**Hand-over note: robot cell for packing trays into cases**

I visited a packaging-machine builder of about forty people. They sell single machines to meat plants and expect to build 20 of these a year, each to order. They need a robot cell that takes sealed meat trays from a wrapping line and fills open cases.

**Product**
- Trays are 170 × 112 × 34 mm and weigh 450 g. They arrive broadside in single file, with uneven gaps, at 150 a minute.
- Cases are 184 × 248 mm, 110 mm high, each within 3 mm. Each takes three layers of two trays, long side to long side.
- For later products, single-tray handling is to be rated for 1 kg. Anything that lifts several trays together is to be rated for 30 kg, including its gripper.

**Fits into**
- Trays arrive 1,190 mm above the floor. Empty cases arrive along the operator's side at 890 mm, and full ones leave at the far end at 890 mm.
- A short auxiliary belt at 630 mm must reach in from the operator's side. The plant will arrange its feed.
- Services are 480 V three-phase, 9 kW, and air at 6 bar.
- The line has its own fence with interlocked gates, which must stop the cell.

**Limits**
- Floor space is 5.2 × 3.1 m, with 2.8 m headroom.
- The lorry is 2.45 m wide inside. The plant's fork-lift takes 2.5 t.
- The room is chilled and hosed down daily at low pressure.

**Service**
A discontinued drive once stopped a plant for weeks. The builder wants to repair every moving axis from their own drawings and catalogue parts.

**Cost**
Aim for $190,000 to build, without expensive tooling. Processes and suppliers are open.

---

## What 150 trays a minute means

One tray arrives every 0.4 s. A case holds six, so two cases fill in 4.8 s. Each tray also needs a quarter turn, because it arrives broadside.

| Layout | At 150 a minute | Result |
|---|---|---|
| One arm moves single trays into cases | 2.15 m of travel in 0.4 s: 5.4 m/s mean | Too fast |
| A delta robot places trays straight into cases | 1.6 m in 0.4 s: 4.0 m/s mean, ending between case walls | No time to settle |
| A delta sets out lanes; an arm moves four trays at once | Delta 1.0 m in 0.4 s; arm 2.15 m in 1.6 s, 1.3 m/s mean | Chosen |

Complete bought robots would save design work, but they bring back the dependence on one supplier. I therefore build both robots around catalogue reducers, bearings and frameless motor kits. Whether this also costs less is open.

## One frame inside the floor space

Both robots, the cabinet and the conveyors share one welded frame, so their positions survive transport, all but those of the curved conveyor and the auxiliary belt, which come off for it. Separate stands would need aligning at every plant.

- Posts are 100 mm square tube with 5 mm walls. The long rails are 75 mm tube turned on edge, so that water runs off.
- The delta hangs in a 1,410 mm bay, stiffened by eight 6 mm gussets.
- The arm stands on a table 1,020 mm high with its own feet. With the shoulder drive at its 2,140 N m peak and the elbow at its limit of 1,450 N m, the torque alone puts 3,590 / 0.35 / 2 = 5.1 kN on each M16, in rows 350 mm apart.
- The cabinet hangs on two posts and needs no legs of its own.
- The curved case conveyor is the widest part. It unbolts from its saddle, which brings the travelling width down to 2.2 m.

Tube, rather than solid section or plate, keeps the frame within the fork-lift's limit.

## From single file to two cases

The delta places trays in three lanes at 120 mm pitch. A gate drops four pointed pins between the rounded tray corners and holds the third row back. The arm's tool then takes two trays from each of two neighbouring lanes.

Two air cylinders part the tool's cup plates by 60 mm. The case pitch is therefore 170 + 60 = 230 mm. The cup lips stand 80 mm below the tool box. The lowest tray's top lies 72 mm below the case rim, so with the cups at their free length the box stays 8 mm clear, or 5 mm over the tallest case. Under vacuum their bellows shorten, which may use this up: the stroke must be taken from the cups' data, and the stems lengthened to suit.

A side-flexing chain brings cases round the corner, and a 400 mm cylinder pushes each onto the case belt. Pushing out and back takes 1.6 s at 500 mm/s, and the chain needs 0.55 s to bring the next case: 2.15 s in all at full speed, against 2.4 s available. Whether starting, stopping and valve switching fit into the other 0.25 s must be tested. Two clamps hold the pair during filling.

The auxiliary belt passes under the case conveyor, with its top at 630 mm.

## Keeping motors off the moving arms

The shoulder and elbow motors both sit in the turret. A 200 mm crank and a rod drive the upper arm, and two levelling rods keep the tool flat without another motor. An elbow motor on the lower arm would be simpler, but the shoulder would have to carry it.

The crank rod is loaded most with the two arms opened to 135°, where the crank stands at only 35° to it. At the drive's full 2,140 N m it would then carry 2,140 / (0.2 × sin 35°) = 18.7 kN. Its bearings are rated for 19 kN static, which would leave almost no margin. The controller therefore limits the elbow to 1,450 N m at every angle, and this is set before the arm first runs. The rod then carries at most 1,450 / (0.2 × sin 35°) = 12.6 kN, which the bearings carry 1.5 times over. Whether the elbow still keeps its pace must be tested.

The arm's first three axes share one drive design: a 2 kW motor, a gear stage of 63:23 and a 49:1 hollow reducer, 134:1 in all. Motor and reducer flanges need at least 182 mm between centres, and get 190 mm. A direct gear pair would need a wheel of 278 mm; an idler allows one of 126 mm, with far less inertia.

| Axis | Needs | Has |
|---|---|---|
| Arm base | 0.44 rad in 0.35 s, about 90 kg m² (estimate): 1,300 N m peak | 2,140 N m peak |
| Shoulder | 30 kg × 9.81 × 0.705 m = 207 N m; about 420 with the links (estimate) | 6.4 × 134 × 0.84 = 720 N m rated |
| Elbow | 30 × 9.81 × 0.670 = 197 N m; about 280 with the links (estimate) | 720 N m rated |
| Wrist | 0.64 kg m² to 342°/s in 0.1 s: 38 N m | 78 N m rated |
| Delta shoulder | 3 kg × 62 m/s² × 0.47 m, the linkage's lever at the infeed: 87 N m peak, before the arm's and motor's own inertia | 190 N m peak, 65 rated; gearbox rated 110 |
| Tray rotation | 90° in 0.15 s: 1,200°/s peak | 1,200°/s |

The lower arm is held to its reducer by eight M10 screws. At 50 kN each, friction carries 8 × 50 × 0.15 × 0.06 = 3.6 kN m. Plain screw heads would press about 470 MPa into the aluminium; hardened 25 mm washers bring this down to 130 MPa.

The delta has carbon arms and rods. Springs hold its rods on their balls, so a rod comes off without tools in the joint.

## Processes for twenty cells a year

The cost aim rules out dies, and hollow arms milled from solid would waste most of the block. Sand casting needs only patterns and cores.

| Pieces | Material | Process and what it asks |
|---|---|---|
| Frame, legs, rollers | 304 tube and angle | Sawn; frame and drums welded, drums crowned on the lathe; mitres where rails meet sloping faces |
| Conveyor sides, cabinet, tool box | 304 sheet | Laser-cut, folded where needed |
| Arm base, deck, cheeks | Cast iron | Sand-cast, then machined; draft and 3 mm of stock |
| Lower and upper arm, rods, wrist, gear and delta covers | Aluminium A356 | Sand-cast; main arm walls 8 mm, with openings for the cores |
| Crank | Steel C45 | Flame-cut, bored and drilled |
| Motor housings | Aluminium 6061 | Turned from bar |
| Motor shafts | C45 | Turned, seats ground |
| Gears | 42CrMo4 | Hobbed, induction-hardened, bores ground |
| Delta hubs, elbows, rod ends | Aluminium 6061 | Milled, anodised |
| Cup plates, clamp pads | Acetal | Milled, drilled |
| Case guides | HDPE | Sawn; one fixed screw, the others in slots for heat growth |
| Guard panes | Polycarbonate | Routed; wide screw holes |

Iron stays in the base and turret; aluminium saves weight where links swing. Bought parts include cylinders, suction cups, worm gearmotors, belts, chain, drives and safety units.

## Lines, stops and washing

The arm's harness lies in one loose turn in the base and rises through the hollow first axis. A 600 mm loop crosses the elbow, which needs 450 mm at its widest angle. Lines to the tool coil loosely round the wrist.

The robots' housings have gaskets and shaft seals, and the gears run in closed oil rooms. The main switch stands on the cabinet's back plate, so no mains cable crosses the door hinge.

The fence gates, stop buttons, light barrier and rear door share one safety relay. On a stop the drives brake. After 0.3 s, torque, brake supply and air drop, and only then does the door unlock.

## Assembly and repair

1. Weld the frame, set the conveyors on their legs and saddles, then fit the feet and level the whole.
2. Build the seven servomotors on the bench.
3. Build the arm from the turret outwards and hoist it onto the table.
4. Hang the delta head with its upper arms on, then fit its plate, rods and springs.
5. Hang the cabinet's empty box, put in the loaded back plate, hang the door, fit the guards and wire the cell.

A main motor comes out with its pinion on, because its spigot is larger than the pinion. The layer stop and gate comb are change parts, each on two screws.

## Check against the brief

| Target | Verdict |
|---|---|
| 150 trays a minute | To be tested, once a faster case belt and pusher are worked out. With uneven gaps, a tray that the delta misses waits at the infeed's stop; how the delta then catches up must be worked out |
| Tray and case sizes, six per case | Passage along the case belt met: guides 258 mm apart for a 251 mm case at most. Passage round the corner missed: only friction holds a case in the bend, where the largest takes 201 mm and the slats are 190 mm wide. The model has guide brackets there, but no rails; their curve, their mouth and their fixing to the brackets must be worked out before release. Filling to be tested: in the smallest case, 181 mm outside, a 170 mm tray has 11 mm less the two walls |
| 1 kg and 30 kg ratings | Static torque suffices on estimated link weights; full-speed handling to be tested |
| Levels 1,190, 890, 890 and 630 mm | Met within 3 mm: 1,187, 893, 891 and 630 mm |
| 5.2 × 3.1 m, 2.8 m headroom | Met with the arm on its work path: 4.70 × 2.73 m. At its highest pose the arm reaches 2.72 m |
| 2.45 m lorry | Met: 2.2 m with the curve off |
| 2.5 t | 2.1 t estimated; to be weighed |
| 480 V, 9 kW, 6 bar | Voltage and air met; 9 kW average to be measured, as motor ratings total 10.9 kW, without the cabinet's cooler and 24 V supply |
| Chilled room, daily hosing | To be tested |
| Fence stops the cell | Input provided; to be tested on site |
| Repair from drawings and catalogue parts | Met for the made parts; drives, reducers, motor kits and the tray-rotation actuator need agreed alternatives |
| $190,000 | Not costed: parts and hours are still to be priced; served by sand castings, sawn tube and one repeated arm drive |

**Weak spots**
- Two belt steps and a push would take 0.5 + 0.8 + 0.5 = 1.8 s in series, longer than one arm cycle of 1.6 s. The controller therefore starts the second push together with the first belt step, which brings this down to 0.8 + 0.5 = 1.3 s. The clamps open and close 12 mm each way at 300 mm/s, another 0.08 s. These times are at full speed, without starting and stopping, so at most 0.2 s is left. The lowest trays alone go down 106 mm inside the case, so a faster case belt and pusher must be worked out. Whether the tool can then lower its trays, let go and lift out in time must be tested.
- Tray rotation has no speed in reserve. It needs a faster actuator, or a motion that gives the turn more than 0.15 s.
- With its own inertia added, a delta shoulder may pass its gearbox's rated 110 N m at peak; the full sum must be set against the peak that the gearbox's maker permits. Its mean load at 150 trays a minute must be measured against the motor's 65 N m.
- At top speed all seven servomotors run above the 3,000 rpm or so at which they make their rated power. The shoulder's 175°/s asks the most, 3,900 rpm. The torque left there must be read from the motor kits' curves.
- The main reducers are rated for 890 N m; their permitted acceleration peak must be confirmed.
- No robot axis has a built-in end stop in the model, so this need is missed. Only the controller keeps the arms within their ranges and protects the harness beyond ±180° at the base. Before release, fixed, buffered stops must be added at the arm's base, shoulder and elbow, between its two arms and at the delta's shoulders; they will cost the base part of its ±180°. For each, the energy to be taken, the buffer's travel and the force on the castings have to be worked out; at the base, 90 kg m² at 153°/s bring ½ × 90 × 2.67² = 320 J.
- The front and infeed end are open, so the cell depends on the line's fence. The buyer has yet to confirm that it closes off both.
- Valves ride in an open tool box, so they need a cover or a hose-proof type, and paint on the castings must survive the cleaning agents.

design.py (build123d, millimetres) builds the pieces and their assembly, and ends with product, the parts list, where each made piece names the folder of its shop programs. Part 1 of 7:

FILE: design.py
"""Modular case packing cell: a delta robot, a four-axis packing arm, five conveyors and a cabinet on one stainless frame."""

import math
from bisect import bisect
from functools import cache
from itertools import accumulate
from types import SimpleNamespace as Sizes

from build123d import *


# ---------------------------------------------------------------- Standards, materials and finishes
PITCH = {3: 0.5, 4: 0.7, 5: 0.8, 6: 1.0, 8: 1.25, 10: 1.5, 12: 1.75, 16: 2.0, 20: 2.5}  # ISO 261 coarse
CLEARANCE = {3: 3.4, 4: 4.5, 5: 5.5, 6: 6.6, 8: 9, 10: 11, 12: 13.5, 16: 17.5}  # ISO 273 medium
HEAD = {3: 5.5, 4: 7, 5: 8.5, 6: 10, 8: 13, 10: 16, 12: 18, 16: 24}  # ISO 4762
HEX_KEY = {3: 2.5, 4: 3, 5: 4, 6: 5, 8: 6, 10: 8, 12: 10, 16: 14}
COUNTERBORE = {3: 6.5, 4: 8, 5: 10, 6: 11, 8: 15, 10: 18, 12: 20}
FINE_PITCH = 1.5  # sockets and glands
SLIP = 0.04  # comes off a spigot's diameter
PRESS = 0.02  # the interference of bearing rings; half of it in a ball bearing's bore
BOND, VENT = 0.3, 2  # a socket is this much wider than the tube glued into it; the air leaves by a vent, which the glue then seals
GRIP = 0.2  # a shaft seal's rubber case is this much larger than its bore
WASHER = {5: (5.3, 10, 1), 6: (6.4, 12, 1.6), 8: (8.4, 16, 1.6), 10: (10.5, 20, 2), 16: (17, 30, 3)}  # ISO 7089: bore, outside, thickness
HARD_WASHER = {6: WASHER[6], 10: (10.5, 25, 4)}  # under class 12.9 heads on aluminium
RIVET_NUT = {5: (7, 12), 6: (9, 15), 10: (13, 21)}  # hole, length
LEAD_IN, WASHER_T, KEY_ROOM, GROMMET_HOLE = 0.5, 2, 0.3, 25
STOCK = 3  # on the machined faces of castings
DRAFT, CAST_FILLET = 1.5, 5
FIXTURE_HOLE = 6.6  # long castings are screwed to the fixture through two of these
SYNC_HOLE, SYNC_RADIUS = FIXTURE_HOLE, 160  # each geared axis has a hole on either side of its joint; a gauge with pins of 6.5 joins the two at its zero

UP, DOWN, RIGHT, LEFT, BACK, FRONT = (Vector(v) for v in ((0, 0, 1), (0, 0, -1), (1, 0, 0), (-1, 0, 0), (0, 1, 0), (0, -1, 0)))
ON_BASE = (Align.CENTER, Align.CENTER, Align.MIN)
HANGING = (Align.CENTER, Align.CENTER, Align.MAX)

WHITE, BLACK, GREY, YELLOW = "#eceef2 paint", "#17181a plastic", "#8d9196 plastic", "#f0b90b plastic"
STAINLESS = ("stainless steel 304", "stainless steel")
WHITE_IRON = ("cast iron", WHITE)
WHITE_CASTING = ("aluminium A356", WHITE)
WHITE_ALUMINIUM = ("aluminium 6061-T6", WHITE)
BLACK_ALUMINIUM = ("aluminium 6061-T6", "#17181a anodised aluminium")
STEEL = ("steel C45", "steel")
WHITE_STEEL = ("steel C45", WHITE)
SCREW_STEEL = ("alloy steel 42CrMo4", "zinc steel")
GEAR_STEEL = ("alloy steel 42CrMo4", "steel")
ACETAL = ("acetal (POM)", "white plastic")
POLYETHYLENE = ("HDPE", "white plastic")
CLEAR = ("PC", "clear")
EPDM = ("rubber EPDM", "black rubber")
BOARD = ("FR4", "green")

PIECES = {}


def title(function):
    return function.__name__.removeprefix("make_").replace("_", " ").capitalize()


def made(stuff, **words):
    """Enters a piece that the shop makes in the list of pieces, with its material and finish."""
    def enter(function):
        PIECES[title(function)] = {"folder": function.__name__.removeprefix("make_"), "material": stuff[0], "finish": stuff[1], **words}
        return cache(function)
    return enter


def bought(sold_as, finish="steel", grams=None, **words):
    """Enters a standard part or unit in the list of pieces."""
    def enter(function):
        PIECES[title(function)] = {"bought": sold_as, "finish": finish, **({"grams": grams} if grams else {}), **words}
        return cache(function)
    return enter


def threads(points, way, size, length, male=False, pitch=None):
    """Threads of a bought unit, from each point against `way`."""
    return [{"male": male, "d": size, "pitch": pitch or PITCH[size], "from": list(Vector(p)), "to": list(Vector(p) - way * length)} for p in points]


# ---------------------------------------------------------------- Features
def polar(radius, angle, z=0):
    return Vector(radius * math.cos(math.radians(angle)), radius * math.sin(math.radians(angle)), z)


def circle(pcd, count, z=0, start=None):
    """Points on a pitch circle about Z; without a start they straddle the X axis."""
    return [polar(pcd / 2, (180 / count if start is None else start) + 360 * k / count, z) for k in range(count)]


def grid(xs, ys, zs):
    return [Vector(x, y, z) for x in xs for y in ys for z in zs]


def both(size):
    return (-size, size)


def facing(point, way, x=None):
    """A place at a point, its Z along `way`."""
    way = Vector(way)
    return Plane(Vector(point), x_dir=x or (RIGHT if abs(way.X) < 1e-6 else UP.cross(way)), z_dir=way).location


def upright(y, z=0, x=0):
    """A flat piece's place: it stands across Y, its own x and y along X and Z, and its thickness runs from `y` toward the front."""
    return facing((x, y, z), FRONT, RIGHT)


def moved(place, points):
    return [(place * Pos(p)).position for p in points]


def block(xs, ys, zs, mode=Mode.ADD):
    """A box between two values on each axis."""
    with Locations((sum(xs) / 2, sum(ys) / 2, sum(zs) / 2)):
        Box(*(abs(b - a) for a, b in (xs, ys, zs)), mode=mode)


def peg(points, way, d, length, draft=0, mode=Mode.ADD):
    """Round bosses that rise from each point along `way`."""
    with Locations(*(facing(p, way) for p in points)):
        if draft:
            Cone(d / 2, d / 2 - length * math.tan(math.radians(draft)), length, align=ON_BASE, mode=mode)
        else:
            Cylinder(d / 2, length, align=ON_BASE, mode=mode)


def drill(points, way, d, depth, draft=0):
    """Holes into a face that looks along `way`."""
    with Locations(*(facing(p, way) for p in points)):
        if draft:
            Cone(d / 2 - depth * math.tan(math.radians(draft)), d / 2, depth, align=HANGING, mode=Mode.SUBTRACT)
        else:
            Cylinder(d / 2, depth, align=HANGING, mode=Mode.SUBTRACT)


def tap(points, way, size, depth):
    """Blind tapped holes: the thread, and the tap drill's room under it."""
    drill(points, way, size, depth)
    drill(points, way, round(size - PITCH[size] + 0.01, 1), depth + 2.5 * PITCH[size])


def counterbore(points, way, size, sunk, depth):
    drill(points, way, CLEARANCE[size], depth)
    drill(points, way, COUNTERBORE[size], sunk)


def seat(points, way, d, depth):
    """Bored seats with a lead-in chamfer."""
    drill(points, way, d, depth)
    drill(points, way, d + 2 * LEAD_IN, LEAD_IN, draft=45)


def cast_pocket(face, depth, taper):
    """A drafted pocket from a face that looks up, with a filleted floor; a negative depth runs down."""
    room = extrude(face, depth, taper=taper, mode=Mode.PRIVATE).solid()
    add(room.fillet(CAST_FILLET, room.faces().sort_by(Axis.Z)[-1 if depth > 0 else 0].edges()), mode=Mode.SUBTRACT)


def face_off(point, way):
    """Takes away all that stands beyond a machined face."""
    split(bisect_by=Plane(Vector(point), z_dir=way), keep=Keep.BOTTOM)


def turned(outside, inside=(), edge=LEAD_IN):
    """Revolves a stepped profile about Z and chamfers its outer corners. Steps are (diameter, from z, to z), from the bottom up."""
    with BuildSketch(Plane.XZ) as profile:
        for steps, mode in ((outside, Mode.ADD), (inside, Mode.SUBTRACT)):
            for d, z0, z1 in steps:
                with Locations((0, z0)):
                    Rectangle(d / 2, z1 - z0, align=Align.MIN, mode=mode)
        if edge:
            face = profile.face()
            filled = lambda v: sum(face.is_inside(Vector(v) + step) for step in grid(both(0.01), both(0.01), [0]))
            chamfer([v for v in profile.vertices() if v.X > 0.1 and filled(v) == 1], edge)
    revolve(profile.sketch, Axis.Z)


def turned_part(outside, inside=(), edge=LEAD_IN):
    with BuildPart() as piece:
        turned(outside, inside, edge)
    return piece.part


def ring(bore, outside, width):
    return turned_part([(outside, 0, width)], [(bore, 0, width)], 0)


def hull(circles, inset=0):
    """The outline of a band round circles (x, y, radius), listed anticlockwise or all clockwise."""
    centres = [Vector(x, y) for x, y, _ in circles]
    if sum(a.cross(b).Z for a, b in zip(centres, centres[1:] + centres[:1])) < 0:
        circles = circles[::-1]
    rings = [(Vector(x, y), r - inset) for x, y, r in circles]
    normals = [math.degrees(math.atan2((b - a).Y, (b - a).X) - math.acos((r - s) / (b - a).length)) for (a, r), (b, s) in zip(rings, rings[1:] + rings[:1])]
    edges = []
    for k, (centre, r) in enumerate(rings):
        start, end, (after, s) = normals[k - 1], normals[k], rings[(k + 1) % len(rings)]
        edges.append(Edge.make_three_point_arc(*(centre + polar(r, a) for a in (start, start + (end - start) % 360 / 2, end))))
        edges.append(Edge.make_line(centre + polar(r, end), after + polar(s, end)))
    return Face(Wire(edges))


def outline(points, radius=0):
    """A polygon with rounded corners, facing +Z."""
    face = Face(Wire.make_polygon([Vector(p) for p in points]))
    face = face if face.normal_at().Z > 0 else -face
    return face.fillet_2d(radius, face.vertices()) if radius else face


def rectangle(xs, ys, radius=0):
    return outline([(xs[0], ys[0]), (xs[1], ys[0]), (xs[1], ys[1]), (xs[0], ys[1])], radius)


def plate(shape, thickness, holes=()):
    """A flat piece on z = 0; holes are (points, diameter)."""
    with BuildPart() as piece:
        extrude(shape, thickness)
        for points, d in holes:
            drill([(Vector(p).X, Vector(p).Y, thickness) for p in points], UP, d, thickness)
    return piece.part


def tube_radius(wall):
    return 2 * wall


def box_tube(width, height, wall, length, holes=()):
    """Hollow section along Z from 0; holes are (points, way, diameter) through the near wall."""
    with BuildPart() as piece:
        with BuildSketch():
            RectangleRounded(width, height, tube_radius(wall))
            RectangleRounded(width - 2 * wall, height - 2 * wall, tube_radius(wall) - wall, mode=Mode.SUBTRACT)
        extrude(amount=length)
        for points, way, d in holes:
            drill(points, way, d, wall)
    return piece.part


def folded(plane, points, thickness, span, radius=None):
    """Sheet folded along a centre line drawn on a plane, between two distances from that plane."""
    points, radius = [Vector(p) for p in points], radius or thickness
    lefts = [UP.cross((b - a).normalized()) * thickness / 2 for a, b in zip(points, points[1:])]
    mitres = [lefts[0], *((a + b) / (1 + a.normalized().dot(b.normalized())) for a, b in zip(lefts, lefts[1:])), lefts[-1]]
    face = outline([p + m for p, m in zip(points, mitres)] + [p - m for p, m in zip(points, mitres)][::-1])
    for point, mitre, a, b in zip(points[1:], mitres[1:], lefts, lefts[1:]):
        inward = mitre * math.copysign(1, a.cross(b).Z)
        for corner, r in ((point + inward, radius), (point - inward, radius + thickness)):
            face = face.fillet_2d(r, [face.vertices().sort_by_distance(corner)[0]])
    extrude(plane.offset(span[0]) * face, span[1] - span[0], dir=plane.z_dir)


def pan(length, width, depth, thickness):
    """A tray of sheet with its outer face on z = 0 and four flanges turned down."""
    for plane, a, b in ((Plane.XZ, length, width), (Plane.YZ, width, length)):
        x, z = (a - thickness) / 2, -thickness / 2
        folded(plane, [(-x, -depth), (-x, z), (x, z), (x, -depth)], thickness, both(b / 2 - 2 * thickness - 0.5))


def section(x, z0, z1, y0, y1, fullness, parting):
    """A link's outline across X, drafted both ways from the parting plane y = parting; fullness 2 is an ellipse, 6 nearly square."""
    z, half, edges = (z0 + z1) / 2, (z1 - z0) / 2, []
    for high in (y1 - parting, y0 - parting):
        lean = math.tan(math.radians(2 * DRAFT)) * abs(high)
        turns = [k * math.pi / 200 for k in range(201)]
        rise = [abs(math.sin(t)) ** (2 / fullness) if 0 < k < 200 else 0 for k, t in enumerate(turns)]
        fine = [Vector(x, parting + high * r, z + (half - lean * r) * math.copysign(abs(math.cos(t)) ** (2 / fullness), math.cos(t))) for t, r in zip(turns, rise)]
        run = [0, *accumulate((b - a).length for a, b in zip(fine, fine[1:]))]
        spots = [(bisect(run, s := run[-1] * k / 12) - 1, s) for k in range(1, 12)]
        points = [fine[0], *(fine[i] + (fine[i + 1] - fine[i]) * ((s - run[i]) / (run[i + 1] - run[i])) for i, s in spots), fine[-1]]
        ways = [Vector(0, way * high, -lean).normalized() * (run[-1] / 12) for way in (1, -1)]
        edges.append(Edge.make_spline(points, ways, parameters=list(range(13)), scale=False))
    return Wire(edges)


def flowing(rows, parting=0, wall=0, count=15):
    """A smooth link along X through rows (x, z0, z1, y0, y1, fullness), on curves that never overshoot them; with a wall, the room inside."""
    rates = [[(v - u) / (b[0] - a[0]) for u, v in zip(a, b)] for a, b in zip(rows, rows[1:])]
    slopes = [rates[0], *([2 * p * q / (p + q) if p * q > 0 else 0 for p, q in zip(a, b)] for a, b in zip(rates, rates[1:])), rates[-1]]
    wires = []
    for i in range(count):
        x = rows[0][0] + (rows[-1][0] - rows[0][0]) * i / (count - 1)
        k = min(bisect([r[0] for r in rows], x), len(rows) - 1) - 1
        h = rows[k + 1][0] - rows[k][0]
        t = (x - rows[k][0]) / h
        _, z0, z1, y0, y1, n = ((1 + 2 * t) * (1 - t) ** 2 * a + t * (1 - t) ** 2 * h * p + t * t * (3 - 2 * t) * b + t * t * (t - 1) * h * q for a, b, p, q in zip(rows[k], rows[k + 1], slopes[k], slopes[k + 1]))
        wires.append(section(x, z0 + wall, z1 - wall, y0 + wall, y1 - wall, n, parting))
    return Solid.make_loft(wires)


def hub(x, z, d, y0, y1, parting=0):
    """A cast boss along Y, drafted both ways from the parting."""
    peg([(x, parting, z)], BACK, d, y1 - parting, DRAFT)
    peg([(x, parting, z)], FRONT, d, parting - y0, DRAFT)


# ---------------------------------------------------------------- Fasteners and other standard parts
@cache
def cap_screw(size, length):
    with BuildPart() as piece:
        turned([(size, -length, 0), (HEAD[size], 0, size)], edge=0)
        with BuildSketch(Plane.XY.offset(size)):
            RegularPolygon(HEX_KEY[size] / 2, 6, major_radius=False)
        extrude(amount=-0.55 * size, mode=Mode.SUBTRACT)
    return piece.part


def set_screw(size, length):
    with BuildPart() as piece:
        turned([(size, 0, length)])
        with BuildSketch(Plane.XY.offset(length)):
            RegularPolygon(size / 4, 6, major_radius=False)
        extrude(amount=-3, mode=Mode.SUBTRACT)
    return piece.part


def washer(size):
    return ring(*WASHER[size])


def rivet_nut(size):
    """Its flush head is z = 0; the bulge that grips behind the wall is left out"""
    hole, length = RIVET_NUT[size]
    return turned_part([(hole, -length, 0)], [(size, -length, 0)], 0)


def nut(size, across, height):
    with BuildPart() as piece:
        hexagon(across, 0, height)
        drill([(0, 0, height)], UP, size, height)
    return piece.part


def hexagon(across, z0, z1):
    extrude(Pos(0, 0, z0) * outline(circle(across / math.cos(math.pi / 6), 6, start=0)), z1 - z0)


def slot_shape(length, width):
    """A round-ended slot along Y."""
    return hull([(0, y, width / 2) for y in both((length - width) / 2)])


def key(width, height, length):
    """DIN 6885 A, lying along Z with its back toward +X."""
    with BuildPart() as piece:
        extrude(Plane.YZ * slot_shape(length, width), height)
    return piece.part


def keyseat(d, z, size):
    """The seat of a key (width, height, length, depth in the shaft) on the +X side of a shaft."""
    width, _, length, depth = size
    extrude(Pos(d / 2 - depth, 0, z) * (Plane.YZ * slot_shape(length, width)), d, mode=Mode.SUBTRACT)


def keyway(d, zs, size):
    width, height, _, depth = size
    block((0, d / 2 - depth + height + KEY_ROOM), both(width / 2), zs, Mode.SUBTRACT)


SOCKET_SIZES = {"Large socket": (20, 26), "Small socket": (16, 55), "Resolver socket": (16, 48), "Signal socket": (20, 26)}  # thread, length with the plug


def socket(body, thread, length):
    """A round panel socket with its keyed plug on."""
    with BuildPart() as piece:
        turned([(thread, -6, 0), (body - 4, 0, 12), (body, 12, length)], edge=0)
        hexagon(body - 2, 0, 4)
    return piece.part


# Bearings: bore, over the inner ring, outside, width
B6201, B6203, B6204, B6205 = (12, 18.4, 32, 10), (17, 24.4, 40, 12), (20, 28.6, 47, 14), (25, 33.6, 52, 15)
B32005, B32008, B20204 = (25, 35, 47, 15), (40, 53, 68, 19), (20, 30, 47, 14)
B3203, B3205 = (17, 24.4, 40, 17.5), (25, 33.6, 52, 20.6)


def inner_ring(size):
    return ring(size[0], size[1], size[3])


def outer_ring(size):
    return ring(size[1] + 0.1, size[2], size[3])


def floating_ring(size, outer):
    bore, race, outside, width = size
    balls = (race + 6, width / 2 - 2, width / 2 + 2)
    if outer:
        return turned_part([(outside, 0, width)], [(race + 0.1, 0, width), (balls[0] + 0.1, balls[1] - 0.02, balls[2] + 0.02)], 0)
    return turned_part([(race, 0, width), balls], [(bore, 0, width)], 0)


def tapered_ring(size, outer):
    """The cone, with its rollers, or the cup; the cone's large end is up."""
    seat_r, race_r, width = size[2 * outer] / 2, size[1] / 2 + 0.05 * outer, size[3]
    with BuildPart() as piece:
        revolve(Plane.XZ * outline([(seat_r, 0), (race_r - 2, 0), (race_r + 2, width), (seat_r, width)]), Axis.Z)
    return piece.part


@bought("deep groove ball bearing 6201-2Z, 12 x 32 x 10", grams=16)
def make_bearing_6201_inner():
    return floating_ring(B6201, False)


@bought("deep groove ball bearing 6201-2Z, 12 x 32 x 10", grams=21)
def make_bearing_6201_outer():
    return floating_ring(B6201, True)


@bought("BEARING 6203")
def make_bearing_6203_inner():
    return inner_ring(B6203)


@bought("BEARING 6203")
def make_bearing_6203_outer():
    return outer_ring(B6203)


@bought("deep groove ball bearing 6204-2Z, 20 x 47 x 14", grams=48)
def make_bearing_6204_inner():
    return floating_ring(B6204, False)


@bought("deep groove ball bearing 6204-2Z, 20 x 47 x 14", grams=60)
def make_bearing_6204_outer():
    return floating_ring(B6204, True)


@bought("BEARING 6205")
def make_bearing_6205_inner():
    return inner_ring(B6205)


@bought("BEARING 6205")
def make_bearing_6205_outer():
    return outer_ring(B6205)


@bought("double-row angular contact ball bearing 3203, 17 x 40 x 17.5", grams=35)
def make_bearing_3203_inner():
    return inner_ring(B3203)


@bought("double-row angular contact ball bearing 3203, 17 x 40 x 17.5", grams=60)
def make_bearing_3203_outer():
    return outer_ring(B3203)


@bought("sealed double-row angular contact ball bearing 3205, 25 x 52 x 20.6", grams=65)
def make_bearing_3205_inner():
    return inner_ring(B3205)


@bought("sealed double-row angular contact ball bearing 3205, 25 x 52 x 20.6", grams=115)
def make_bearing_3205_outer():
    return outer_ring(B3205)


@bought("tapered roller bearing 32005, 25 x 47 x 15", grams=70)
def make_bearing_32005_inner():
    return tapered_ring(B32005, False)


@bought("tapered roller bearing 32005, 25 x 47 x 15", grams=45)
def make_bearing_32005_outer():
    return tapered_ring(B32005, True)


@bought("tapered roller bearing 32008, 40 x 68 x 19", grams=170)
def make_bearing_32008_inner():
    return tapered_ring(B32008, False)


@bought("tapered roller bearing 32008, 40 x 68 x 19", grams=105)
def make_bearing_32008_outer():
    return tapered_ring(B32008, True)


@bought("barrel roller bearing 20204, 20 x 47 x 14, 19 kN static", grams=60)
def make_bearing_20204_inner():
    return turned_part([(B20204[1], 0, B20204[3]), (40, 3, 11)], [(B20204[0], 0, B20204[3])], 0)


@bought("barrel roller bearing 20204, 20 x 47 x 14, 19 kN static", grams=55)
def make_bearing_20204_outer():
    return turned_part([(B20204[2], 0, B20204[3])], [(B20204[1] + 0.1, 0, B20204[3]), (40.1, 2.95, 11.05)], 0)


@bought("ISO2338 10x30")
def make_dowel():
    return turned_part([(10, 0, 30)], edge=1)


@bought("ISO2338 6x16")
def make_small_dowel():
    return turned_part([(6, 0, 16)])


@bought("washer ISO 7089 M6, hardened to 300 HV", "zinc steel", 1, material="steel C45")
def make_hard_washer_6():
    return ring(*HARD_WASHER[6])


@bought("thick washer DIN 7349 M10, hardened to 300 HV", "zinc steel", 13, material="steel C45")
def make_hard_washer_10():
    return ring(*HARD_WASHER[10])


@bought("M23 motor socket with keyed plug, M20 x 1.5, 630 V 28 A", "nickel", 70, threads=threads([(0, 0, 0)], UP, 20, 6, True, FINE_PITCH))
def make_large_socket():
    return socket(28, *SOCKET_SIZES["Large socket"])


@bought("M17 motor socket with keyed plug, M16 x 1.5, 630 V 14 A", "nickel", 60, threads=threads([(0, 0, 0)], UP, 16, 6, True, FINE_PITCH))
def make_small_socket():
    return socket(22, *SOCKET_SIZES["Small socket"])


@bought("M12 resolver socket with keyed plug, 8 poles, M16 x 1.5, 30 V", "nickel", 45, threads=threads([(0, 0, 0)], UP, 16, 6, True, FINE_PITCH))
def make_resolver_socket():
    return socket(20, *SOCKET_SIZES["Resolver socket"])


@bought("M23 signal socket with plug, 19 poles, coded against motor plugs, M20 x 1.5, 100 V", "nickel", 65, threads=threads([(0, 0, 0)], UP, 20, 6, True, FINE_PITCH))
def make_signal_socket():
    return socket(26, *SOCKET_SIZES["Signal socket"])


# The robots' power connectors have the housing of size 16 B (EN 175301-801): flange, panel cut-out and screws
HOUSING, HOUSING_CUT, HOUSING_SCREWS, HOUSING_T = (43, 113), (35, 82), grid(both(16), both(51.5), [0]), 4
HOOD_LENGTH, HOOD_Z, INSERT_DEPTH, CONNECTOR_GLAND = 90, 29, 30, 22
ARM_CABLE_EXIT, DELTA_CABLE_EXIT = facing((0, 0, 100), UP), facing((0, HOOD_LENGTH / 2, 66), BACK)


@bought("bulkhead housing size 16 B with its gasket and two locking levers that clip over the hood, inserts of 32 poles and earth, 500 V 16 A", "#8d9196 paint", 270)
def make_connector_housing():
    """On a panel whose face is z = 0."""
    with BuildPart() as piece:
        add(plate(rectangle(*(both(size / 2) for size in HOUSING), 4), HOUSING_T, [(HOUSING_SCREWS, CLEARANCE[4])]))
        extrude(rectangle(both(HOUSING[0] / 2), both(HOOD_LENGTH / 2), 4), HOOD_Z)
        block(*(both(size / 2 - 0.5) for size in HOUSING_CUT), (-INSERT_DEPTH, HOOD_Z + 12))
    return piece.part


def connector_hood(height, cable_exit):
    with BuildPart() as piece:
        extrude(Pos(0, 0, HOOD_Z) * rectangle(both(HOUSING[0] / 2), both(HOOD_LENGTH / 2), 4), height - HOOD_Z)
        block(*(both(size / 2 - 0.5) for size in HOUSING_CUT), (HOOD_Z, HOOD_Z + 12), Mode.SUBTRACT)
        peg([cable_exit.position], cable_exit.z_axis.direction, 36, CONNECTOR_GLAND)
    return piece.part


@bought("top-entry hood size 16 B with gland, inserts of 32 poles and earth, 500 V 16 A", "#8d9196 paint", 290)
def make_arm_plug():
    return connector_hood(ARM_CABLE_EXIT.position.Z, ARM_CABLE_EXIT)


@bought("side-entry hood size 16 B with gland, inserts of 32 poles and earth, 500 V 16 A", "#8d9196 paint", 270)
def make_delta_plug():
    return connector_hood(DELTA_CABLE_EXIT.position.Z + 20, DELTA_CABLE_EXIT)


BUTTON_DEPTH = 28


@bought("flush push button M16 x 1, two changeover contacts, 24 V 3 A, IP67", "stainless steel", 18, threads=threads([(0, 0, 0)], UP, 16, 12, True, 1))
def make_release_button():
    """While it is held, one brake is taken off the brake board and put on the release supply."""
    return turned_part([(14, -BUTTON_DEPTH, -12), (16, -12, 0), (18, 0, 2)], [(12, 1.5, 2)], 0)


GROMMET = [(27, -5, -3), (GROMMET_HOLE, -3, 0), (31, 0, 2)]


@bought("rubber grommet for a 25 hole in 3 mm sheet", "black rubber", 4, material="rubber EPDM")
def make_grommet():
    return turned_part(GROMMET, [(20, -5, 2)], 0)


CABLE_GLAND_T = 20


@bought("cable gland M12 x 1.5 with O-ring, for 4 to 7 mm, stainless, IP68", "stainless steel", 14, threads=threads([(0, 0, 0)], UP, 12, 6, True, FINE_PITCH))
def make_cable_gland():
    with BuildPart() as piece:
        turned([(12, -6, 0), (13, 0, CABLE_GLAND_T)], edge=0)
        hexagon(14, 0, 5)
        drill([(0, 0, CABLE_GLAND_T)], UP, 6.2, CABLE_GLAND_T + 6)
    return piece.part


@bought("one-way drain and vent plug M10 x 1 with O-ring, stainless, IP66", "stainless steel", 11, threads=threads([(0, 0, 0)], UP, 10, 7, True, 1))
def make_drain_vent():
    with BuildPart() as piece:
        turned([(10, -7, 0), (13, 0, 9)], [(4, -7, 9)])
        hexagon(14, 0, 5)
        drill([(0, 0, 9)], UP, 4, 9)
    return piece.part


@bought("hexagon weld nut DIN 929 M5, stainless", "stainless steel", 2, material="stainless steel 304", threads=threads([(0, 0, 4)], UP, 5, 4))
def make_weld_nut():
    return nut(5, 10, 4)


@bought("taper plug DIN 906 M10 x 1, with sealing coat", "zinc steel", 3, threads=threads([(0, 0, 8)], UP, 10, 8, True, 1))
def make_oil_plug():
    return set_screw(10, 8)


@bought("taper plug DIN 906 M16 x 1.5, with sealing coat", "zinc steel", 11, threads=threads([(0, 0, 10)], UP, 16, 10, True, FINE_PITCH))
def make_drain_plug():
    return set_screw(16, 10)


@bought("breather plug M10 x 1 with oil-tight membrane, IP69K", "stainless steel", 12, threads=threads([(0, 0, 0)], UP, 10, 7, True, 1))
def make_breather():
    with BuildPart() as piece:
        turned([(10, -7, 0), (13, 0, 11)])
        hexagon(14, 0, 5)
    return piece.part


@made(STAINLESS)
def make_shaft_washer():
    return plate(Face(Wire.make_circle(16)), WASHER_T, [([(0, 0)], CLEARANCE[6])])


# ---------------------------------------------------------------- Servomotors, in two sizes
# Z runs from the flange face back through the motor. The main size drives the arm's first three axes, the small one its wrist and the delta.
# The main spigot is larger than the pinion, so that a motor comes out with its pinion on; its play lets the backlash be set.
MAIN = Sizes(name="Main", flange=164, flange_t=12, spigot=110, spigot_play=0.16, spigot_t=4, mount_pcd=147, mount=8, body=130, length=118, front=B6205, rear=B6204,
             seal=47, stator=104, gap=64, stack=(27, 107), journal=30, tie_pcd=117, tie=5, tie_length=80, shield_t=18, cap_t=62,
             brake=84, brake_t=26, brake_pcd=72, brake_screw=4, brake_seat=18, brake_fit=0.04, resolver=52, resolver_seat=12,
             nose=22, nose_z=(-51, -27), key=(6, 6, 18, 3.5), shrink=0.1)
SMALL = Sizes(name="Small", flange=106, flange_t=10, spigot=60, spigot_play=SLIP, spigot_t=3, mount_pcd=94, mount=5, body=82, length=95, front=B6203, rear=B6201,
              seal=35, stator=62, gap=42, stack=(25, 85), journal=20, tie_pcd=72, tie=4, tie_length=70, shield_t=14, cap_t=56,
              brake=48, brake_t=22, brake_pcd=39, brake_screw=3, brake_seat=10, brake_fit=0.03, resolver=37, resolver_seat=8,
              nose=14, nose_z=(-45, -12), key=(5, 5, 16, 3), shrink=0.08)
MAIN_KIT = "frameless servo motor 104 x 80, wound stator and magnet rotor, 480 V 2 kW, 6.4 N m, peak 19 N m"
SMALL_KIT = "frameless servo motor 62 x 60, wound stator and magnet rotor, 480 V 750 W, 2.4 N m, peak 7.2 N m"
SEAL_T, LIP_T, RESOLVER_T, STEP = 7, 3, 16, 3
# The housings are shrunk onto the stators at 150 C. The small one stays tight to 130 C; the main one to 100 C, and a set screw in the stator's keyway backs it.
STATOR_SCREW, STATOR_KEYWAY = facing((0, 2 - MAIN.stator / 2, sum(MAIN.stack) / 2), FRONT), 5.2
FLOAT, WAVE_GAP, WAVE_T = 0.02, 2, 0.5  # the rear bearing slides in its shield, and a wave spring presses it forward
for m in (MAIN, SMALL):
    m.front_z = SEAL_T - m.spigot_t + LIP_T
    m.cap_z = m.length + m.shield_t
    m.brake_z = m.cap_z + STEP
    m.resolver_z = m.brake_z + m.brake_t + 8
    m.end = m.cap_z + m.cap_t
    m.tie_z = m.length - 2 * m.tie + m.tie_length
    m.key_z = m.nose_z[0] + m.key[2] / 2 + 3
# One socket takes power and brake, the other the resolver.
SOCKET_FLAT = 2.5
MAIN.sockets = [(piece, Vector(0, y, MAIN.end), UP) for piece, y in zip(("Large socket", "Resolver socket"), both(41))]
MAIN.lead_hole, SMALL.lead_hole = Vector(0, -46), Vector(25, 0)
# The leads inside, from the sockets to stator, brake and resolver
MAIN.leads = [(4, [MAIN.lead_hole + UP * z for z in (MAIN.end - 6, MAIN.stack[1])]), (2, grid([0], [-37], (MAIN.end - 6, MAIN.brake_z + MAIN.brake_t))),
              (1.5, [(6, 41, MAIN.end - 6), (6, 40, MAIN.resolver_z - 3), (6, 27, MAIN.resolver_z - 3), (6, 21, MAIN.resolver_z)])]
# In the delta's head both sockets look inward. The wrist's motor stands between the pivot's hub and the horn, so its cap has them on opposite sides, where both plugs stand in the open.
SMALL_WRIST = Sizes(**vars(SMALL))
MAIN.cap, SMALL.cap, SMALL_WRIST.cap = "Main motor cap", "Small motor cap", "Wrist motor cap"
for m, turn in ((SMALL, 90), (SMALL_WRIST, 180)):
    z, low = m.brake_z + 16, m.resolver_z - 3
    m.sockets = [(piece, polar(m.body / 2 - SOCKET_FLAT, angle, z), polar(1, angle)) for piece, angle in (("Small socket", 0), ("Resolver socket", turn))]
    m.leads = [(2.5, [(32.5, 0, z), (26.5, 0, z - 6), (26.5, 0, m.stack[1])]), (1.5, grid((32.5, 23.8), [3], [z + 2])),
               (1.5, [polar(32.5, turn, z), polar(27.5, turn, z + 4), polar(27.5, turn, low), polar(20, turn - 18, low), polar(15, turn - 32, m.resolver_z)])]


def motor_housing(m):
    seat_end = m.front_z + m.front[3]
    with BuildPart() as piece:
        turned([(m.spigot - m.spigot_play, -m.spigot_t, 0), (m.flange, 0, m.flange_t), (m.body, m.flange_t, m.length)],
               [(m.seal, -m.spigot_t, m.front_z - LIP_T), (m.seal - 4, m.front_z - LIP_T, m.front_z), (m.front[2] - PRESS, m.front_z, seat_end),
                (m.stator - 6, seat_end, m.stack[0]), (m.stator, m.stack[0], m.length)])
        drill(circle(m.mount_pcd, 4, m.flange_t), UP, CLEARANCE[m.mount], m.flange_t)
        tap(circle(m.tie_pcd, 4, m.length), UP, m.tie, 2 * m.tie + 3)
        if m is MAIN:
            drill([FRONT * m.body / 2 + UP * STATOR_SCREW.position.Z], FRONT, 5, (m.body - m.stator) / 2 + 1)
    return piece.part


def motor_shield(m):
    spigot_z, lip_z = m.length - 6, m.length + m.rear[3] + WAVE_GAP
    with BuildPart() as piece:
        turned([(m.stator - SLIP, spigot_z, m.length), (m.body, m.length, m.cap_z), (m.stator - SLIP, m.cap_z, m.brake_z)],
               [(m.rear[2] + FLOAT, spigot_z, lip_z), (m.rear[2] - 6, lip_z, m.brake_z)])
        drill(circle(m.tie_pcd, 4, m.cap_z), UP, CLEARANCE[m.tie], m.shield_t)
        tap(circle(m.brake_pcd, 3, m.brake_z, 90), UP, m.brake_screw, 11)
        drill([m.lead_hole + UP * m.brake_z], UP, 7, m.brake_z - spigot_z)
    return piece.part


def motor_cap(m):
    with BuildPart() as piece:
        turned([(m.body, m.cap_z, m.end)], [(m.stator, m.cap_z, m.resolver_z), (m.resolver, m.resolver_z, m.resolver_z + RESOLVER_T), (m.resolver - 8, m.resolver_z + RESOLVER_T, m.end - 5)])
        counterbore(circle(m.tie_pcd, 4, m.end), UP, m.tie, m.end - m.tie_z, m.cap_t)
        for name, mouth, way in m.sockets:
            drill([mouth + way * SOCKET_FLAT], way, SOCKET_SIZES[name][0] + 11, SOCKET_FLAT)
            drill([mouth], way, SOCKET_SIZES[name][0], m.end - m.resolver_z if m is MAIN else 11)
    return piece.part


def shaft_seats(m):
    """The ground seats of a motor shaft: pinion, front bearing, rear bearing and brake hub."""
    rear_end = m.length + m.rear[3]
    return [(m.nose - SLIP / 2, *m.nose_z), (m.front[0] + PRESS / 2, m.nose_z[1], m.front_z + m.front[3]), (m.rear[0] + PRESS / 2, m.length, rear_end), (m.brake_seat + m.brake_fit, rear_end, m.resolver_z)]


def motor_shaft(m):
    nose, front_seat, rear_seat, brake_seat = shaft_seats(m)
    with BuildPart() as piece:
        turned([nose, front_seat, (m.journal + 2.5, front_seat[2], m.stack[0]), (m.journal - SLIP, *m.stack), (m.rear[0] + 5, m.stack[1], m.length),
                rear_seat, brake_seat, (m.resolver_seat - SLIP, m.resolver_z, m.resolver_z + RESOLVER_T)], edge=0.3)
        keyseat(m.nose, m.key_z, m.key)
        if m is MAIN:
            tap([(0, 0, m.nose_z[0])], DOWN, 6, 13)
    return piece.part


def brake_body(m):
    with BuildPart() as piece:
        turned([(m.brake, 0, m.brake_t)], [(m.brake_seat + 12.4, 0, m.brake_t)], 0)
        drill(circle(m.brake_pcd, 3, m.brake_t, 90), UP, CLEARANCE[m.brake_screw], m.brake_t)
    return piece.part


def wave_spring(m):
    """Three waves with a gap, standing 0.3 higher than their room."""
    radius, rise = m.rear[2] / 2 - 2, (WAVE_GAP + 0.3 - WAVE_T) / 2
    strip = rectangle(both(1.6), both(WAVE_T / 2))
    with BuildPart() as piece:
        loft([Rot(0, 0, angle) * upright(0, WAVE_GAP / 2 + rise * math.cos(math.radians(3 * angle)), radius) * strip for angle in range(0, 346, 15)])
    return piece.part


@made(WHITE_ALUMINIUM)
def make_main_motor_housing():
    return motor_housing(MAIN)


@made(WHITE_ALUMINIUM)
def make_main_motor_shield():
    return motor_shield(MAIN)


@made(WHITE_ALUMINIUM)
def make_main_motor_cap():
    return motor_cap(MAIN)


@made(STEEL)
def make_main_motor_shaft():
    return motor_shaft(MAIN)


@bought(MAIN_KIT, "copper", 2900)
def make_main_stator():
    with BuildPart() as piece:
        add(ring(MAIN.gap, MAIN.stator + MAIN.shrink, MAIN.stack[1] - MAIN.stack[0]))
        block(both(STATOR_KEYWAY / 2), (-MAIN.stator, STATOR_SCREW.position.Y), (0, MAIN.length), Mode.SUBTRACT)
    return piece.part


@bought("bearing preload wave spring for a 47 bore, free 3.5, 110 N at 2", "blackened steel", 2, material="spring steel", flexible=True)
def make_main_wave_spring():
    return wave_spring(MAIN)


@bought(MAIN_KIT, "steel", 1350)
def make_main_rotor():
    return ring(MAIN.journal, MAIN.gap - 1.4, MAIN.stack[1] - MAIN.stack[0])


@bought("spring-applied brake 24 V 18 W, 10 N m", "blackened steel", 780)
def make_main_brake():
    return brake_body(MAIN)


@bought("spring-applied brake 24 V 18 W, 10 N m", "steel", 80)
def make_main_brake_hub():
    return ring(MAIN.brake_seat, MAIN.brake_seat + 12, MAIN.brake_t)


@bought("frameless resolver size 21, 7 V 10 kHz", "copper", 130)
def make_main_resolver():
    return ring(30.6, MAIN.resolver - SLIP, RESOLVER_T)


@bought("frameless resolver size 21, 7 V 10 kHz", "steel", 60)
def make_main_resolver_rotor():
    return ring(MAIN.resolver_seat, 30, RESOLVER_T)


@bought("radial shaft seal 25 x 47 x 7", "black rubber", 14, material="rubber FKM")
def make_main_shaft_seal():
    return ring(MAIN.front[0], MAIN.seal + GRIP, SEAL_T)


@bought("parallel key DIN 6885 A 6 x 6 x 18")
def make_main_key():
    return key(*MAIN.key[:3])


@made(WHITE_ALUMINIUM)
def make_small_motor_housing():
    return motor_housing(SMALL)


@made(WHITE_ALUMINIUM)
def make_small_motor_shield():
    return motor_shield(SMALL)


@made(WHITE_ALUMINIUM)
def make_small_motor_cap():
    return motor_cap(SMALL)


@made(WHITE_ALUMINIUM)
def make_wrist_motor_cap():
    return motor_cap(SMALL_WRIST)


@made(STEEL)
def make_small_motor_shaft():
    return motor_shaft(SMALL)


@bought(SMALL_KIT, "copper", 800)
def make_small_stator():
    return ring(SMALL.gap, SMALL.stator + SMALL.shrink, SMALL.stack[1] - SMALL.stack[0])


@bought("bearing preload wave spring for a 32 bore, free 3, 70 N at 2", "blackened steel", 1, material="spring steel", flexible=True)
def make_small_wave_spring():
    return wave_spring(SMALL)


@bought(SMALL_KIT, "steel", 340)
def make_small_rotor():
    return ring(SMALL.journal, SMALL.gap - 1.2, SMALL.stack[1] - SMALL.stack[0])


@bought("spring-applied brake 24 V 9 W, 2.5 N m", "blackened steel", 210)
def make_small_brake():
    return brake_body(SMALL)


@bought("spring-applied brake 24 V 9 W, 2.5 N m", "steel", 45)
def make_small_brake_hub():
    return ring(SMALL.brake_seat, SMALL.brake_seat + 12, SMALL.brake_t)


@bought("frameless resolver size 15, 7 V 10 kHz", "copper", 60)
def make_small_resolver():
    return ring(20.6, SMALL.resolver - SLIP, RESOLVER_T)


@bought("frameless resolver size 15, 7 V 10 kHz", "steel", 25)
def make_small_resolver_rotor():
    return ring(SMALL.resolver_seat, 20, RESOLVER_T)


@bought("radial shaft seal 17 x 35 x 7", "black rubber", 8, material="rubber FKM")
def make_small_shaft_seal():
    return ring(SMALL.front[0], SMALL.seal + GRIP, SEAL_T)


@bought("parallel key DIN 6885 A 5 x 5 x 16")
def make_small_key():
    return key(*SMALL.key[:3])


# ---------------------------------------------------------------- Reducers and the spur stage before them
# Z runs from the case's mounting face toward the output.
BIG = Sizes(name="Main", ratio=49, case=200, case_t=50, spigot=160, spigot_t=8, case_pcd=180, case_screw=8, count=8, output=150, face=66,
            pilot=90, pilot_t=5, output_pcd=120, output_screw=10, input=74)
LITTLE = Sizes(name="Wrist", ratio=63, case=96, case_t=30, spigot=70, spigot_t=5, case_pcd=84, case_screw=5, count=8, output=62, face=40,
               pilot=26, pilot_t=3, output_pcd=38, output_screw=5, input=28)
OUTPUT_DOWEL, OUTPUT_DOWEL_DEPTH = RIGHT * BIG.output_pcd / 2, 15  # between two of the output's screws
MAIN_REDUCER = "hollow cycloidal reducer size 200 with main bearings, 49:1, 890 N m"
WRIST_REDUCER = "cycloidal reducer size 96 with main bearing, 63:1, 78 N m"
# An idler bridges the way from the motor to the hollow reducer, so that the wheels stay small: they add 20 kg m2 to a joint and run at 9.4 m/s at most.
MODULE, PINION_TEETH, IDLER_TEETH, WHEEL_TEETH, BACKLASH = 2, 23, 52, 63, 0.06
IDLER_CENTRES = MODULE * (IDLER_TEETH + WHEEL_TEETH) / 2
GEAR_CENTRES = IDLER_CENTRES + MODULE * (PINION_TEETH + IDLER_TEETH) / 2
GEAR_Z, ECCENTRIC_Z = (-52, -27), (-2, 14)
WHEEL_PILOT, WHEEL_PCD, WHEEL_WEB, HOLLOW, SLEEVE_TUBE = 50, 62, 13, 44, 40
STUD, STUD_Z, IDLER_BEARING_Z, STUD_WASHER = 24, 17, 29, (8.4, 23, 4)  # from the reducer's mounting face, into the gear room


def reducer_case(r):
    with BuildPart() as piece:
        turned([(r.spigot - SLIP, -r.spigot_t, 0), (r.case, 0, r.case_t)], [(r.input + 0.1, -r.spigot_t, -2.05), (r.output + 0.1, -2.05, r.case_t)])
        drill(circle(r.case_pcd, r.count, r.case_t), UP, CLEARANCE[r.case_screw], r.case_t)
    return piece.part


def reducer_output(r, bore_end):
    with BuildPart() as piece:
        turned([(r.output, -2, r.face), (r.pilot - SLIP, r.face, r.face + r.pilot_t)], [(r.input + 10.1, -2, ECCENTRIC_Z[1] + 0.05), (r.input + 0.1, -2, bore_end)])
        drill(circle(r.output_pcd, r.count, r.face), UP, r.output_screw, 2.4 * r.output_screw)
    return piece.part


def output_threads(r):
    return threads(circle(r.output_pcd, r.count, r.face), UP, r.output_screw, 2.2 * r.output_screw)


def keyed_input(d, zs, collar_zs):
    """A gearbox's input sleeve, bored for the small motor."""
    with BuildPart() as piece:
        turned([(d, *zs), (d + 10, *collar_zs)], [(SMALL.nose, *zs)])
        keyway(SMALL.nose, zs, SMALL.key)
    return piece.part


@bought(MAIN_REDUCER, WHITE, 5600)
def make_main_reducer_case():
    return reducer_case(BIG)


@bought(MAIN_REDUCER, WHITE, 8200, threads=output_threads(BIG))
def make_main_reducer_output():
    with BuildPart() as piece:
        add(reducer_output(BIG, BIG.face + BIG.pilot_t))
        drill([OUTPUT_DOWEL + UP * BIG.face], UP, 10, OUTPUT_DOWEL_DEPTH)
    return piece.part


@bought(WRIST_REDUCER, WHITE, 850)
def make_wrist_reducer_case():
    return reducer_case(LITTLE)


@bought(WRIST_REDUCER, WHITE, 700, threads=output_threads(LITTLE))
def make_wrist_reducer_output():
    return reducer_output(LITTLE, LITTLE.case_t)


@bought(WRIST_REDUCER, "steel", 110)
def make_wrist_reducer_input():
    return keyed_input(LITTLE.input, (-LITTLE.spigot_t, LITTLE.case_t - 1), ECCENTRIC_Z)


@bought(MAIN_REDUCER, "steel", 1900, threads=threads(circle(WHEEL_PCD, 4, GEAR_Z[1]), DOWN, 6, 15))
def make_main_reducer_input():
    with BuildPart() as piece:
        turned([(WHEEL_PILOT - SLIP, GEAR_Z[1] - 6, GEAR_Z[1]), (BIG.input, GEAR_Z[1], BIG.face - 6), (BIG.input + 10, *ECCENTRIC_Z)], [(HOLLOW, GEAR_Z[0], BIG.face)])
        drill(circle(WHEEL_PCD, 4, GEAR_Z[1]), DOWN, 6, 16)
    return piece.part


def gear_outline(teeth):
    """Involute teeth of 20 degrees, the first on +X. The radius that the hob leaves at the roots is left out"""
    pitch, angle = MODULE * teeth / 2, math.radians(20)
    base, root, tip = pitch * math.cos(angle), pitch - 1.25 * MODULE, pitch + MODULE
    involute = lambda a: math.tan(a) - a
    half = lambda r: math.degrees((math.pi * MODULE / 2 - BACKLASH) / (2 * pitch) + involute(angle) - involute(math.acos(min(base / r, 1))))
    edges = []
    for k in range(teeth):
        at = 360 * k / teeth
        rising, falling = ([polar(r, at + side * half(r)) for r in (root, pitch, tip)] for side in (-1, 1))
        edges += [Edge.make_three_point_arc(*rising), Edge.make_line(rising[2], falling[2]), Edge.make_three_point_arc(*falling[::-1]),
                  Edge.make_line(falling[0], polar(root, at + 360 / teeth - half(root)))]
    return Face(Wire(edges))


def gear_wheel(shape):
    web_z = GEAR_Z[1] - WHEEL_WEB
    with BuildPart() as piece:
        extrude(Pos(0, 0, GEAR_Z[0]) * shape, GEAR_Z[1] - GEAR_Z[0])
        drill([(0, 0, GEAR_Z[0])], DOWN, MODULE * WHEEL_TEETH - 40, web_z - GEAR_Z[0])
        seat([(0, 0, GEAR_Z[1])], UP, WHEEL_PILOT, WHEEL_WEB)
        drill(circle(WHEEL_PCD, 4, web_z), DOWN, CLEARANCE[6], WHEEL_WEB)
    return piece.part


def pinion(shape):
    with BuildPart() as piece:
        extrude(Pos(0, 0, GEAR_Z[0]) * shape, GEAR_Z[1] - GEAR_Z[0])
        seat([(0, 0, GEAR_Z[1])], UP, MAIN.nose, GEAR_Z[1] - GEAR_Z[0])
        keyway(MAIN.nose, GEAR_Z, MAIN.key)
    return piece.part


def idler(shape):
    """Z runs into the gear room."""
    with BuildPart() as piece:
        extrude(Pos(0, 0, -GEAR_Z[1]) * shape, GEAR_Z[1] - GEAR_Z[0])
        seat([(0, 0, -GEAR_Z[1])], DOWN, B3203[2] - PRESS, IDLER_BEARING_Z + B3203[3] + GEAR_Z[1])
        drill([(0, 0, -GEAR_Z[0])], UP, B3203[2] - 6, GEAR_Z[1] - GEAR_Z[0])
    return piece.part


@made(GEAR_STEEL)
def make_gear_wheel():
    return gear_wheel(gear_outline(WHEEL_TEETH))


@made(GEAR_STEEL)
def make_pinion():
    return pinion(gear_outline(PINION_TEETH))


@made(GEAR_STEEL)
def make_idler():
    return idler(gear_outline(IDLER_TEETH))


def stud_seats():
    """The ground seats of an idler's stud: in the wall, and under the bearing."""
    return [(STUD - SLIP / 2, STUD_Z, IDLER_BEARING_Z), (B3203[0] + PRESS / 2, IDLER_BEARING_Z, IDLER_BEARING_Z + B3203[3] - 0.5)]


@made(STEEL)
def make_idler_stud():
    return turned_part(stud_seats(), [(CLEARANCE[8], STUD_Z, IDLER_BEARING_Z + B3203[3])], 0.3)


@bought("thick washer DIN 6340 M8, hardened", "zinc steel", 11, material="steel C45")
def make_stud_washer():
    return ring(*STUD_WASHER)


# The gears are cut in quenched and tempered steel. Only a skin is then induction-hardened, so that their bodies stay cold and the teeth keep the hob's accuracy; the flanks carry 480 MPa at peak torque.
# They run in oil, in rooms with breathers. A seal or cap in each wheel's bore keeps it out of the hollow reducer; spigots, flanges and screws get liquid sealant.


@bought("radial shaft seal 40 x 50 x 7", "black rubber", 9, material="rubber NBR")
def make_sleeve_seal():
    return ring(SLEEVE_TUBE, WHEEL_PILOT + GRIP, SEAL_T)


@bought("rubber-coated sealing cap 50 x 7", "black rubber", 14, material="rubber NBR")
def make_sealing_cap():
    return turned_part([(WHEEL_PILOT + GRIP, 0, SEAL_T)], [(WHEEL_PILOT - 5, 2, SEAL_T)], 0)


def reducer_mount(place, r, wall):
    """Seat and tapped holes for a reducer on the face that is the XY plane of `place`."""
    way = place.z_axis.direction
    seat([place.position], way, r.spigot, wall)
    drill(moved(place, circle(r.case_pcd, r.count)), way, r.case_screw, wall)


def motor_mount(place, m, wall):
    way = place.z_axis.direction
    seat([place.position], way, m.spigot, wall)
    drill(moved(place, circle(m.mount_pcd, 4)), way, m.mount, wall)


def stud_mount(place, wall):
    """Seat and thread for an idler's stud; `place` lies on the reducer's mounting face and looks into the gear room."""
    way = place.z_axis.direction
    seat([place.position + way * wall], way, STUD, wall - STUD_Z)
    drill([place.position + way * STUD_Z], way, 8, STUD_Z + STOCK)


# ---------------------------------------------------------------- Guided air cylinders, on the layer tool, case clamps and layer gate, and a long one on the case pusher
# The stroke is along +X from the yoke's face at x = 0; the body lies on z = 0.
STROKE, PUSH, CYLINDER_X, CYLINDER_W, CYLINDER_T, YOKE_T = 30, 400, (-92, -12), 80, 32, 10
YOKE_SCREWS = grid([0], both(16), [CYLINDER_T / 2])
PAD_SCREWS, PAD_SUNK = [Vector(0, p.Y) for p in YOKE_SCREWS], 8
GUIDE_RODS = grid([-YOKE_T], both(29), [CYLINDER_T / 2])
PISTON_X, PORTS_X = (-82, -72), (-80, -24)
CYLINDER, PUSHER = (f"guided air cylinder, bore 20, stroke {stroke}, 188 N at 6 bar" for stroke in (STROKE, PUSH))


def cylinder_screws(stroke=STROKE):
    return grid((STROKE - stroke - 76, -28), both(16), [CYLINDER_T])


def cylinder_body(stroke):
    longer = stroke - STROKE
    with BuildPart() as piece:
        extrude(rectangle((CYLINDER_X[0] - longer, CYLINDER_X[1]), both(CYLINDER_W / 2)), CYLINDER_T)
        chamfer(piece.edges().filter_by(Axis.X), 2)
        drill([(PISTON_X[1] + STROKE, 0, CYLINDER_T / 2)], RIGHT, 20.1, PISTON_X[1] - PISTON_X[0] + stroke)
        drill([(0, 0, CYLINDER_T / 2)], RIGHT, 10.1, -PISTON_X[1])
        drill(GUIDE_RODS, RIGHT, 12.08, longer - CYLINDER_X[0])
        drill(cylinder_screws(stroke), UP, CLEARANCE[5], CYLINDER_T)
    return piece.part

def cylinder_yoke(stroke):
    longer = stroke - STROKE
    with BuildPart() as piece:
        block((-YOKE_T, 0), both(CYLINDER_W / 2 - 2), (2, CYLINDER_T - 2))
        peg(GUIDE_RODS, LEFT, 12, longer + 80)
        peg([(-YOKE_T, 0, CYLINDER_T / 2)], LEFT, 10, longer - PISTON_X[1] - YOKE_T)
        peg([(PISTON_X[1] - longer, 0, CYLINDER_T / 2)], LEFT, 20, PISTON_X[1] - PISTON_X[0])
        drill(YOKE_SCREWS, RIGHT, 6, YOKE_T)
    return piece.part


@bought(CYLINDER, "aluminium", 480)
def make_cylinder_body():
    return cylinder_body(STROKE)


@bought(CYLINDER, "stainless steel", 260, threads=threads(YOKE_SCREWS, RIGHT, 6, YOKE_T))
def make_cylinder_yoke():
    return cylinder_yoke(STROKE)


@bought(PUSHER, "aluminium", 2350)
def make_pusher_body():
    return cylinder_body(PUSH)


@bought(PUSHER, "stainless steel", 1140, threads=threads(YOKE_SCREWS, RIGHT, 6, YOKE_T))
def make_pusher_yoke():
    return cylinder_yoke(PUSH)


def yoke_pad(width, length, thickness):
    """A plastic pad on a cylinder's yoke, with its screws sunk."""
    with BuildPart() as piece:
        add(plate(rectangle(both(width / 2), both(length / 2), 3), thickness, [(PAD_SCREWS, CLEARANCE[6])]))
        drill([p + UP * thickness for p in PAD_SCREWS], UP, 13, PAD_SUNK)
    return piece.part


CUP_T = 42


@bought("silicone bellows suction cup 40, with M10 fitting", "#d8dade silicone", 22, threads=threads([(0, 0, 0)], DOWN, 10, 10, True))
def make_suction_cup():
    with BuildPart() as piece:
        with BuildSketch(Plane.XZ):
            Polygon((2.5, -CUP_T + 6), (19, -CUP_T), (20, -CUP_T), (13, -34), (20, -28), (13, -22), (20, -16), (9, -8), (9, 0), (5, 0), (5, 10), (2.5, 10), align=None)
        revolve(axis=Axis.Z)
    return piece.part


@bought("push-in fitting M10 for 6 mm tube", "nickel", 12, threads=threads([(0, 0, 0)], UP, 10, 7, True))
def make_air_fitting():
    with BuildPart() as piece:
        turned([(10, -7, 0), (12, 0, 14)], edge=0)
        hexagon(13, 0, 6)
        drill([(0, 0, 14)], UP, 6.2, 21)
    return piece.part


# ---------------------------------------------------------------- Circuit boards
BOARD_SIZE, BOARD_T, BOARD_CORNER, BOARD_HOLES, SPACER_T = (100, 70), 1.6, 2, grid(both(45), both(30), [0]), 8
LINK_SOCKET, RESOLVER_SOCKETS, SOCKET_T = Vector(-44, 12), [Vector(x, y) for x, y in ((28, 29), (-28, 29), (-28, -29), (28, -29))], 7
BRAKE_SUPPLY, BRAKE_RELEASE, ARM_BRAKES, DELTA_BRAKES = Vector(-30, 24), Vector(24, 26), Vector(-24, -26), Vector(27, -26)


def bare_board():
    return plate(rectangle(both(BOARD_SIZE[0] / 2), both(BOARD_SIZE[1] / 2), BOARD_CORNER), BOARD_T, [(BOARD_HOLES, 3.2)])


@made(BOARD)
def make_measurement_board():
    return bare_board()


@made(BOARD)
def make_brake_board():
    return bare_board()


@bought("plain spacer 6 x 3.2 x 8", "white plastic", material="PA6")
def make_board_spacer():
    return ring(3.2, 6, SPACER_T)


# ---------------------------------------------------------------- Packing arm: axes and links
# The arm's own frame stands on its mounting face: X forward, Y to its left, Z up the first axis.
ARM_AT = Vector(3060, 886, 1020)
SHOULDER = Vector(100, 0, 615)
LOWER_ARM, UPPER_ARM, CRANK, WRIST_OFFSET = 705, 670, 200, 92
SHOULDER_POSE, ELBOW_POSE = -21, 18  # from upright, forward; from level, down
SHOULDER_RANGE, ELBOW_RANGE = (-28, 85), (-17, 119)
TAIL_DROP = 10
LEVEL_REAR, LEVEL_FRONT = Vector(-182, 0, 105), Vector(175, 0, 155)  # the levelling pins, from the pivot that each belongs to
TAIL = Vector(-CRANK * math.cos(math.radians(TAIL_DROP)), 0, -CRANK * math.sin(math.radians(TAIL_DROP)))

# Base
BASE_T, BASE_WALL, BASE_TOP, BASE_EAR_T, BASE_BORE, BOLT_FACE = 186, 14, 24, 30, 60, 32
BASE_OUTLINE = [(140, -75, 95), (140, 75, 95), (50, 140, 80), (-150, 140, 80), (-150, -140, 80), (50, -140, 80)]
BASE_BOLTS = [Vector(x, side * y, BASE_EAR_T) for x, y in ((180, 192), (-170, 262)) for side in (-1, 1)]
BOX_X, BOX_TOP_X, BOX_Y = (-482, -120), -415, 124  # the connection box behind
GASKET_T, GASKET_GAP = 1.5, 1.2  # free, and squeezed by a fifth
BOX_DRAFT, PANEL_X, PANEL_Z_MIDDLE, PANEL_SIZE, PANEL_T, WINDOW = 2.5, -312, 88, (146, 160), 6, (108, 124)  # the panel covers its window all round, on a gasket and a milled pad
PANEL_SCREWS, PANEL_PAD_X, PANEL_PAD_TOP = grid(both(64), both(60), [0]), [PANEL_X + x for x in both(PANEL_SIZE[0] / 2 + 2)], PANEL_Z_MIDDLE + PANEL_SIZE[1] / 2 + 3
PANEL_SEAT = upright(-BOX_Y, PANEL_Z_MIDDLE, PANEL_X)
PANEL_PLACE = PANEL_SEAT * Pos(0, 0, GASKET_GAP)
PANEL_CONNECTOR, PANEL_SOCKET, PANEL_AIR = (Vector(x, y, PANEL_T) for x, y in ((28, 0), (-13, 22), (-13, -22)))
PANEL_BUTTONS, PANEL_BOARD, PANEL_STUD = grid([-42], (-33, -11, 11, 33), [PANEL_T]), Rot(0, 0, 90), 60  # the board stands clear behind the connector and the brake release buttons
BASE_SYNC = Vector(195, 0, BASE_T - STOCK)

# Turret: a deck over the first reducer and two cheeks
DECK_Z = BASE_T + BIG.face  # the reducer's mounting face
DECK_BOTTOM, DECK_FLOOR, DECK_TOP, LID_T = BASE_T + 5, 17, DECK_Z + 59, 20
CHEEK_Y, CHEEK_WALL, CHEEK_T, CHEEK_RIM = 160, 22, 58, 20
DECK_OUTLINE = [(110, -105, 60), (110, 105, 60), (-110, 105, 60), (-GEAR_CENTRES, 0, 114), (-110, -105, 60)]
GEAR_ROOM = [(0, 0, 148), (-GEAR_CENTRES, 0, 64)]
LID_SCREWS = [Vector(x, side * y, 0) for x, y in ((135, 112), (-132, 122), (-265, 62)) for side in (-1, 1)]
CHEEK_SCREWS, CHEEK_DOWELS = grid(both(90), [0], (230, 290)), grid(both(90), [0], [260])
CHEEK_OUTLINE = [(0, 0, 168), (-200, -384, 40), (25, -384, 40), (59, -181, 85)]  # from the shoulder axis: forward, up, radius
CHEEK_LUG = [(LEVEL_REAR.X, LEVEL_REAR.Z, 30), (-60, 30, 90)]
NEAR, FAR = -1, 1  # the elbow's cheek and the shoulder's; their own X runs backward and forward
MOTOR_ANGLE = {NEAR: -90 - 18, FAR: -90 - 32}
COVER_T, DOME_T = 8, 26
LID_DOWELS, DOWEL_DEPTH = [Vector(112, 135), Vector(-200, -88)], 17
LID_DOWEL_HOLE, DOWEL_POSITION = 10.03, 0.05  # with their holes within this zone, in deck and lid, both dowels go in
DECK_IDLER, DECK_DRAIN, DECK_SYNC = Pos(-IDLER_CENTRES, 0, DECK_Z), Vector(-215, 0, DECK_Z - STOCK), Vector(170, 0, DECK_BOTTOM + 14)
SLEEVE, SLEEVE_LENGTH, SLEEVE_COLLAR, GLAND_T = (36, 42), 165, (54, 5), 12  # the sleeve passes right through the reducer
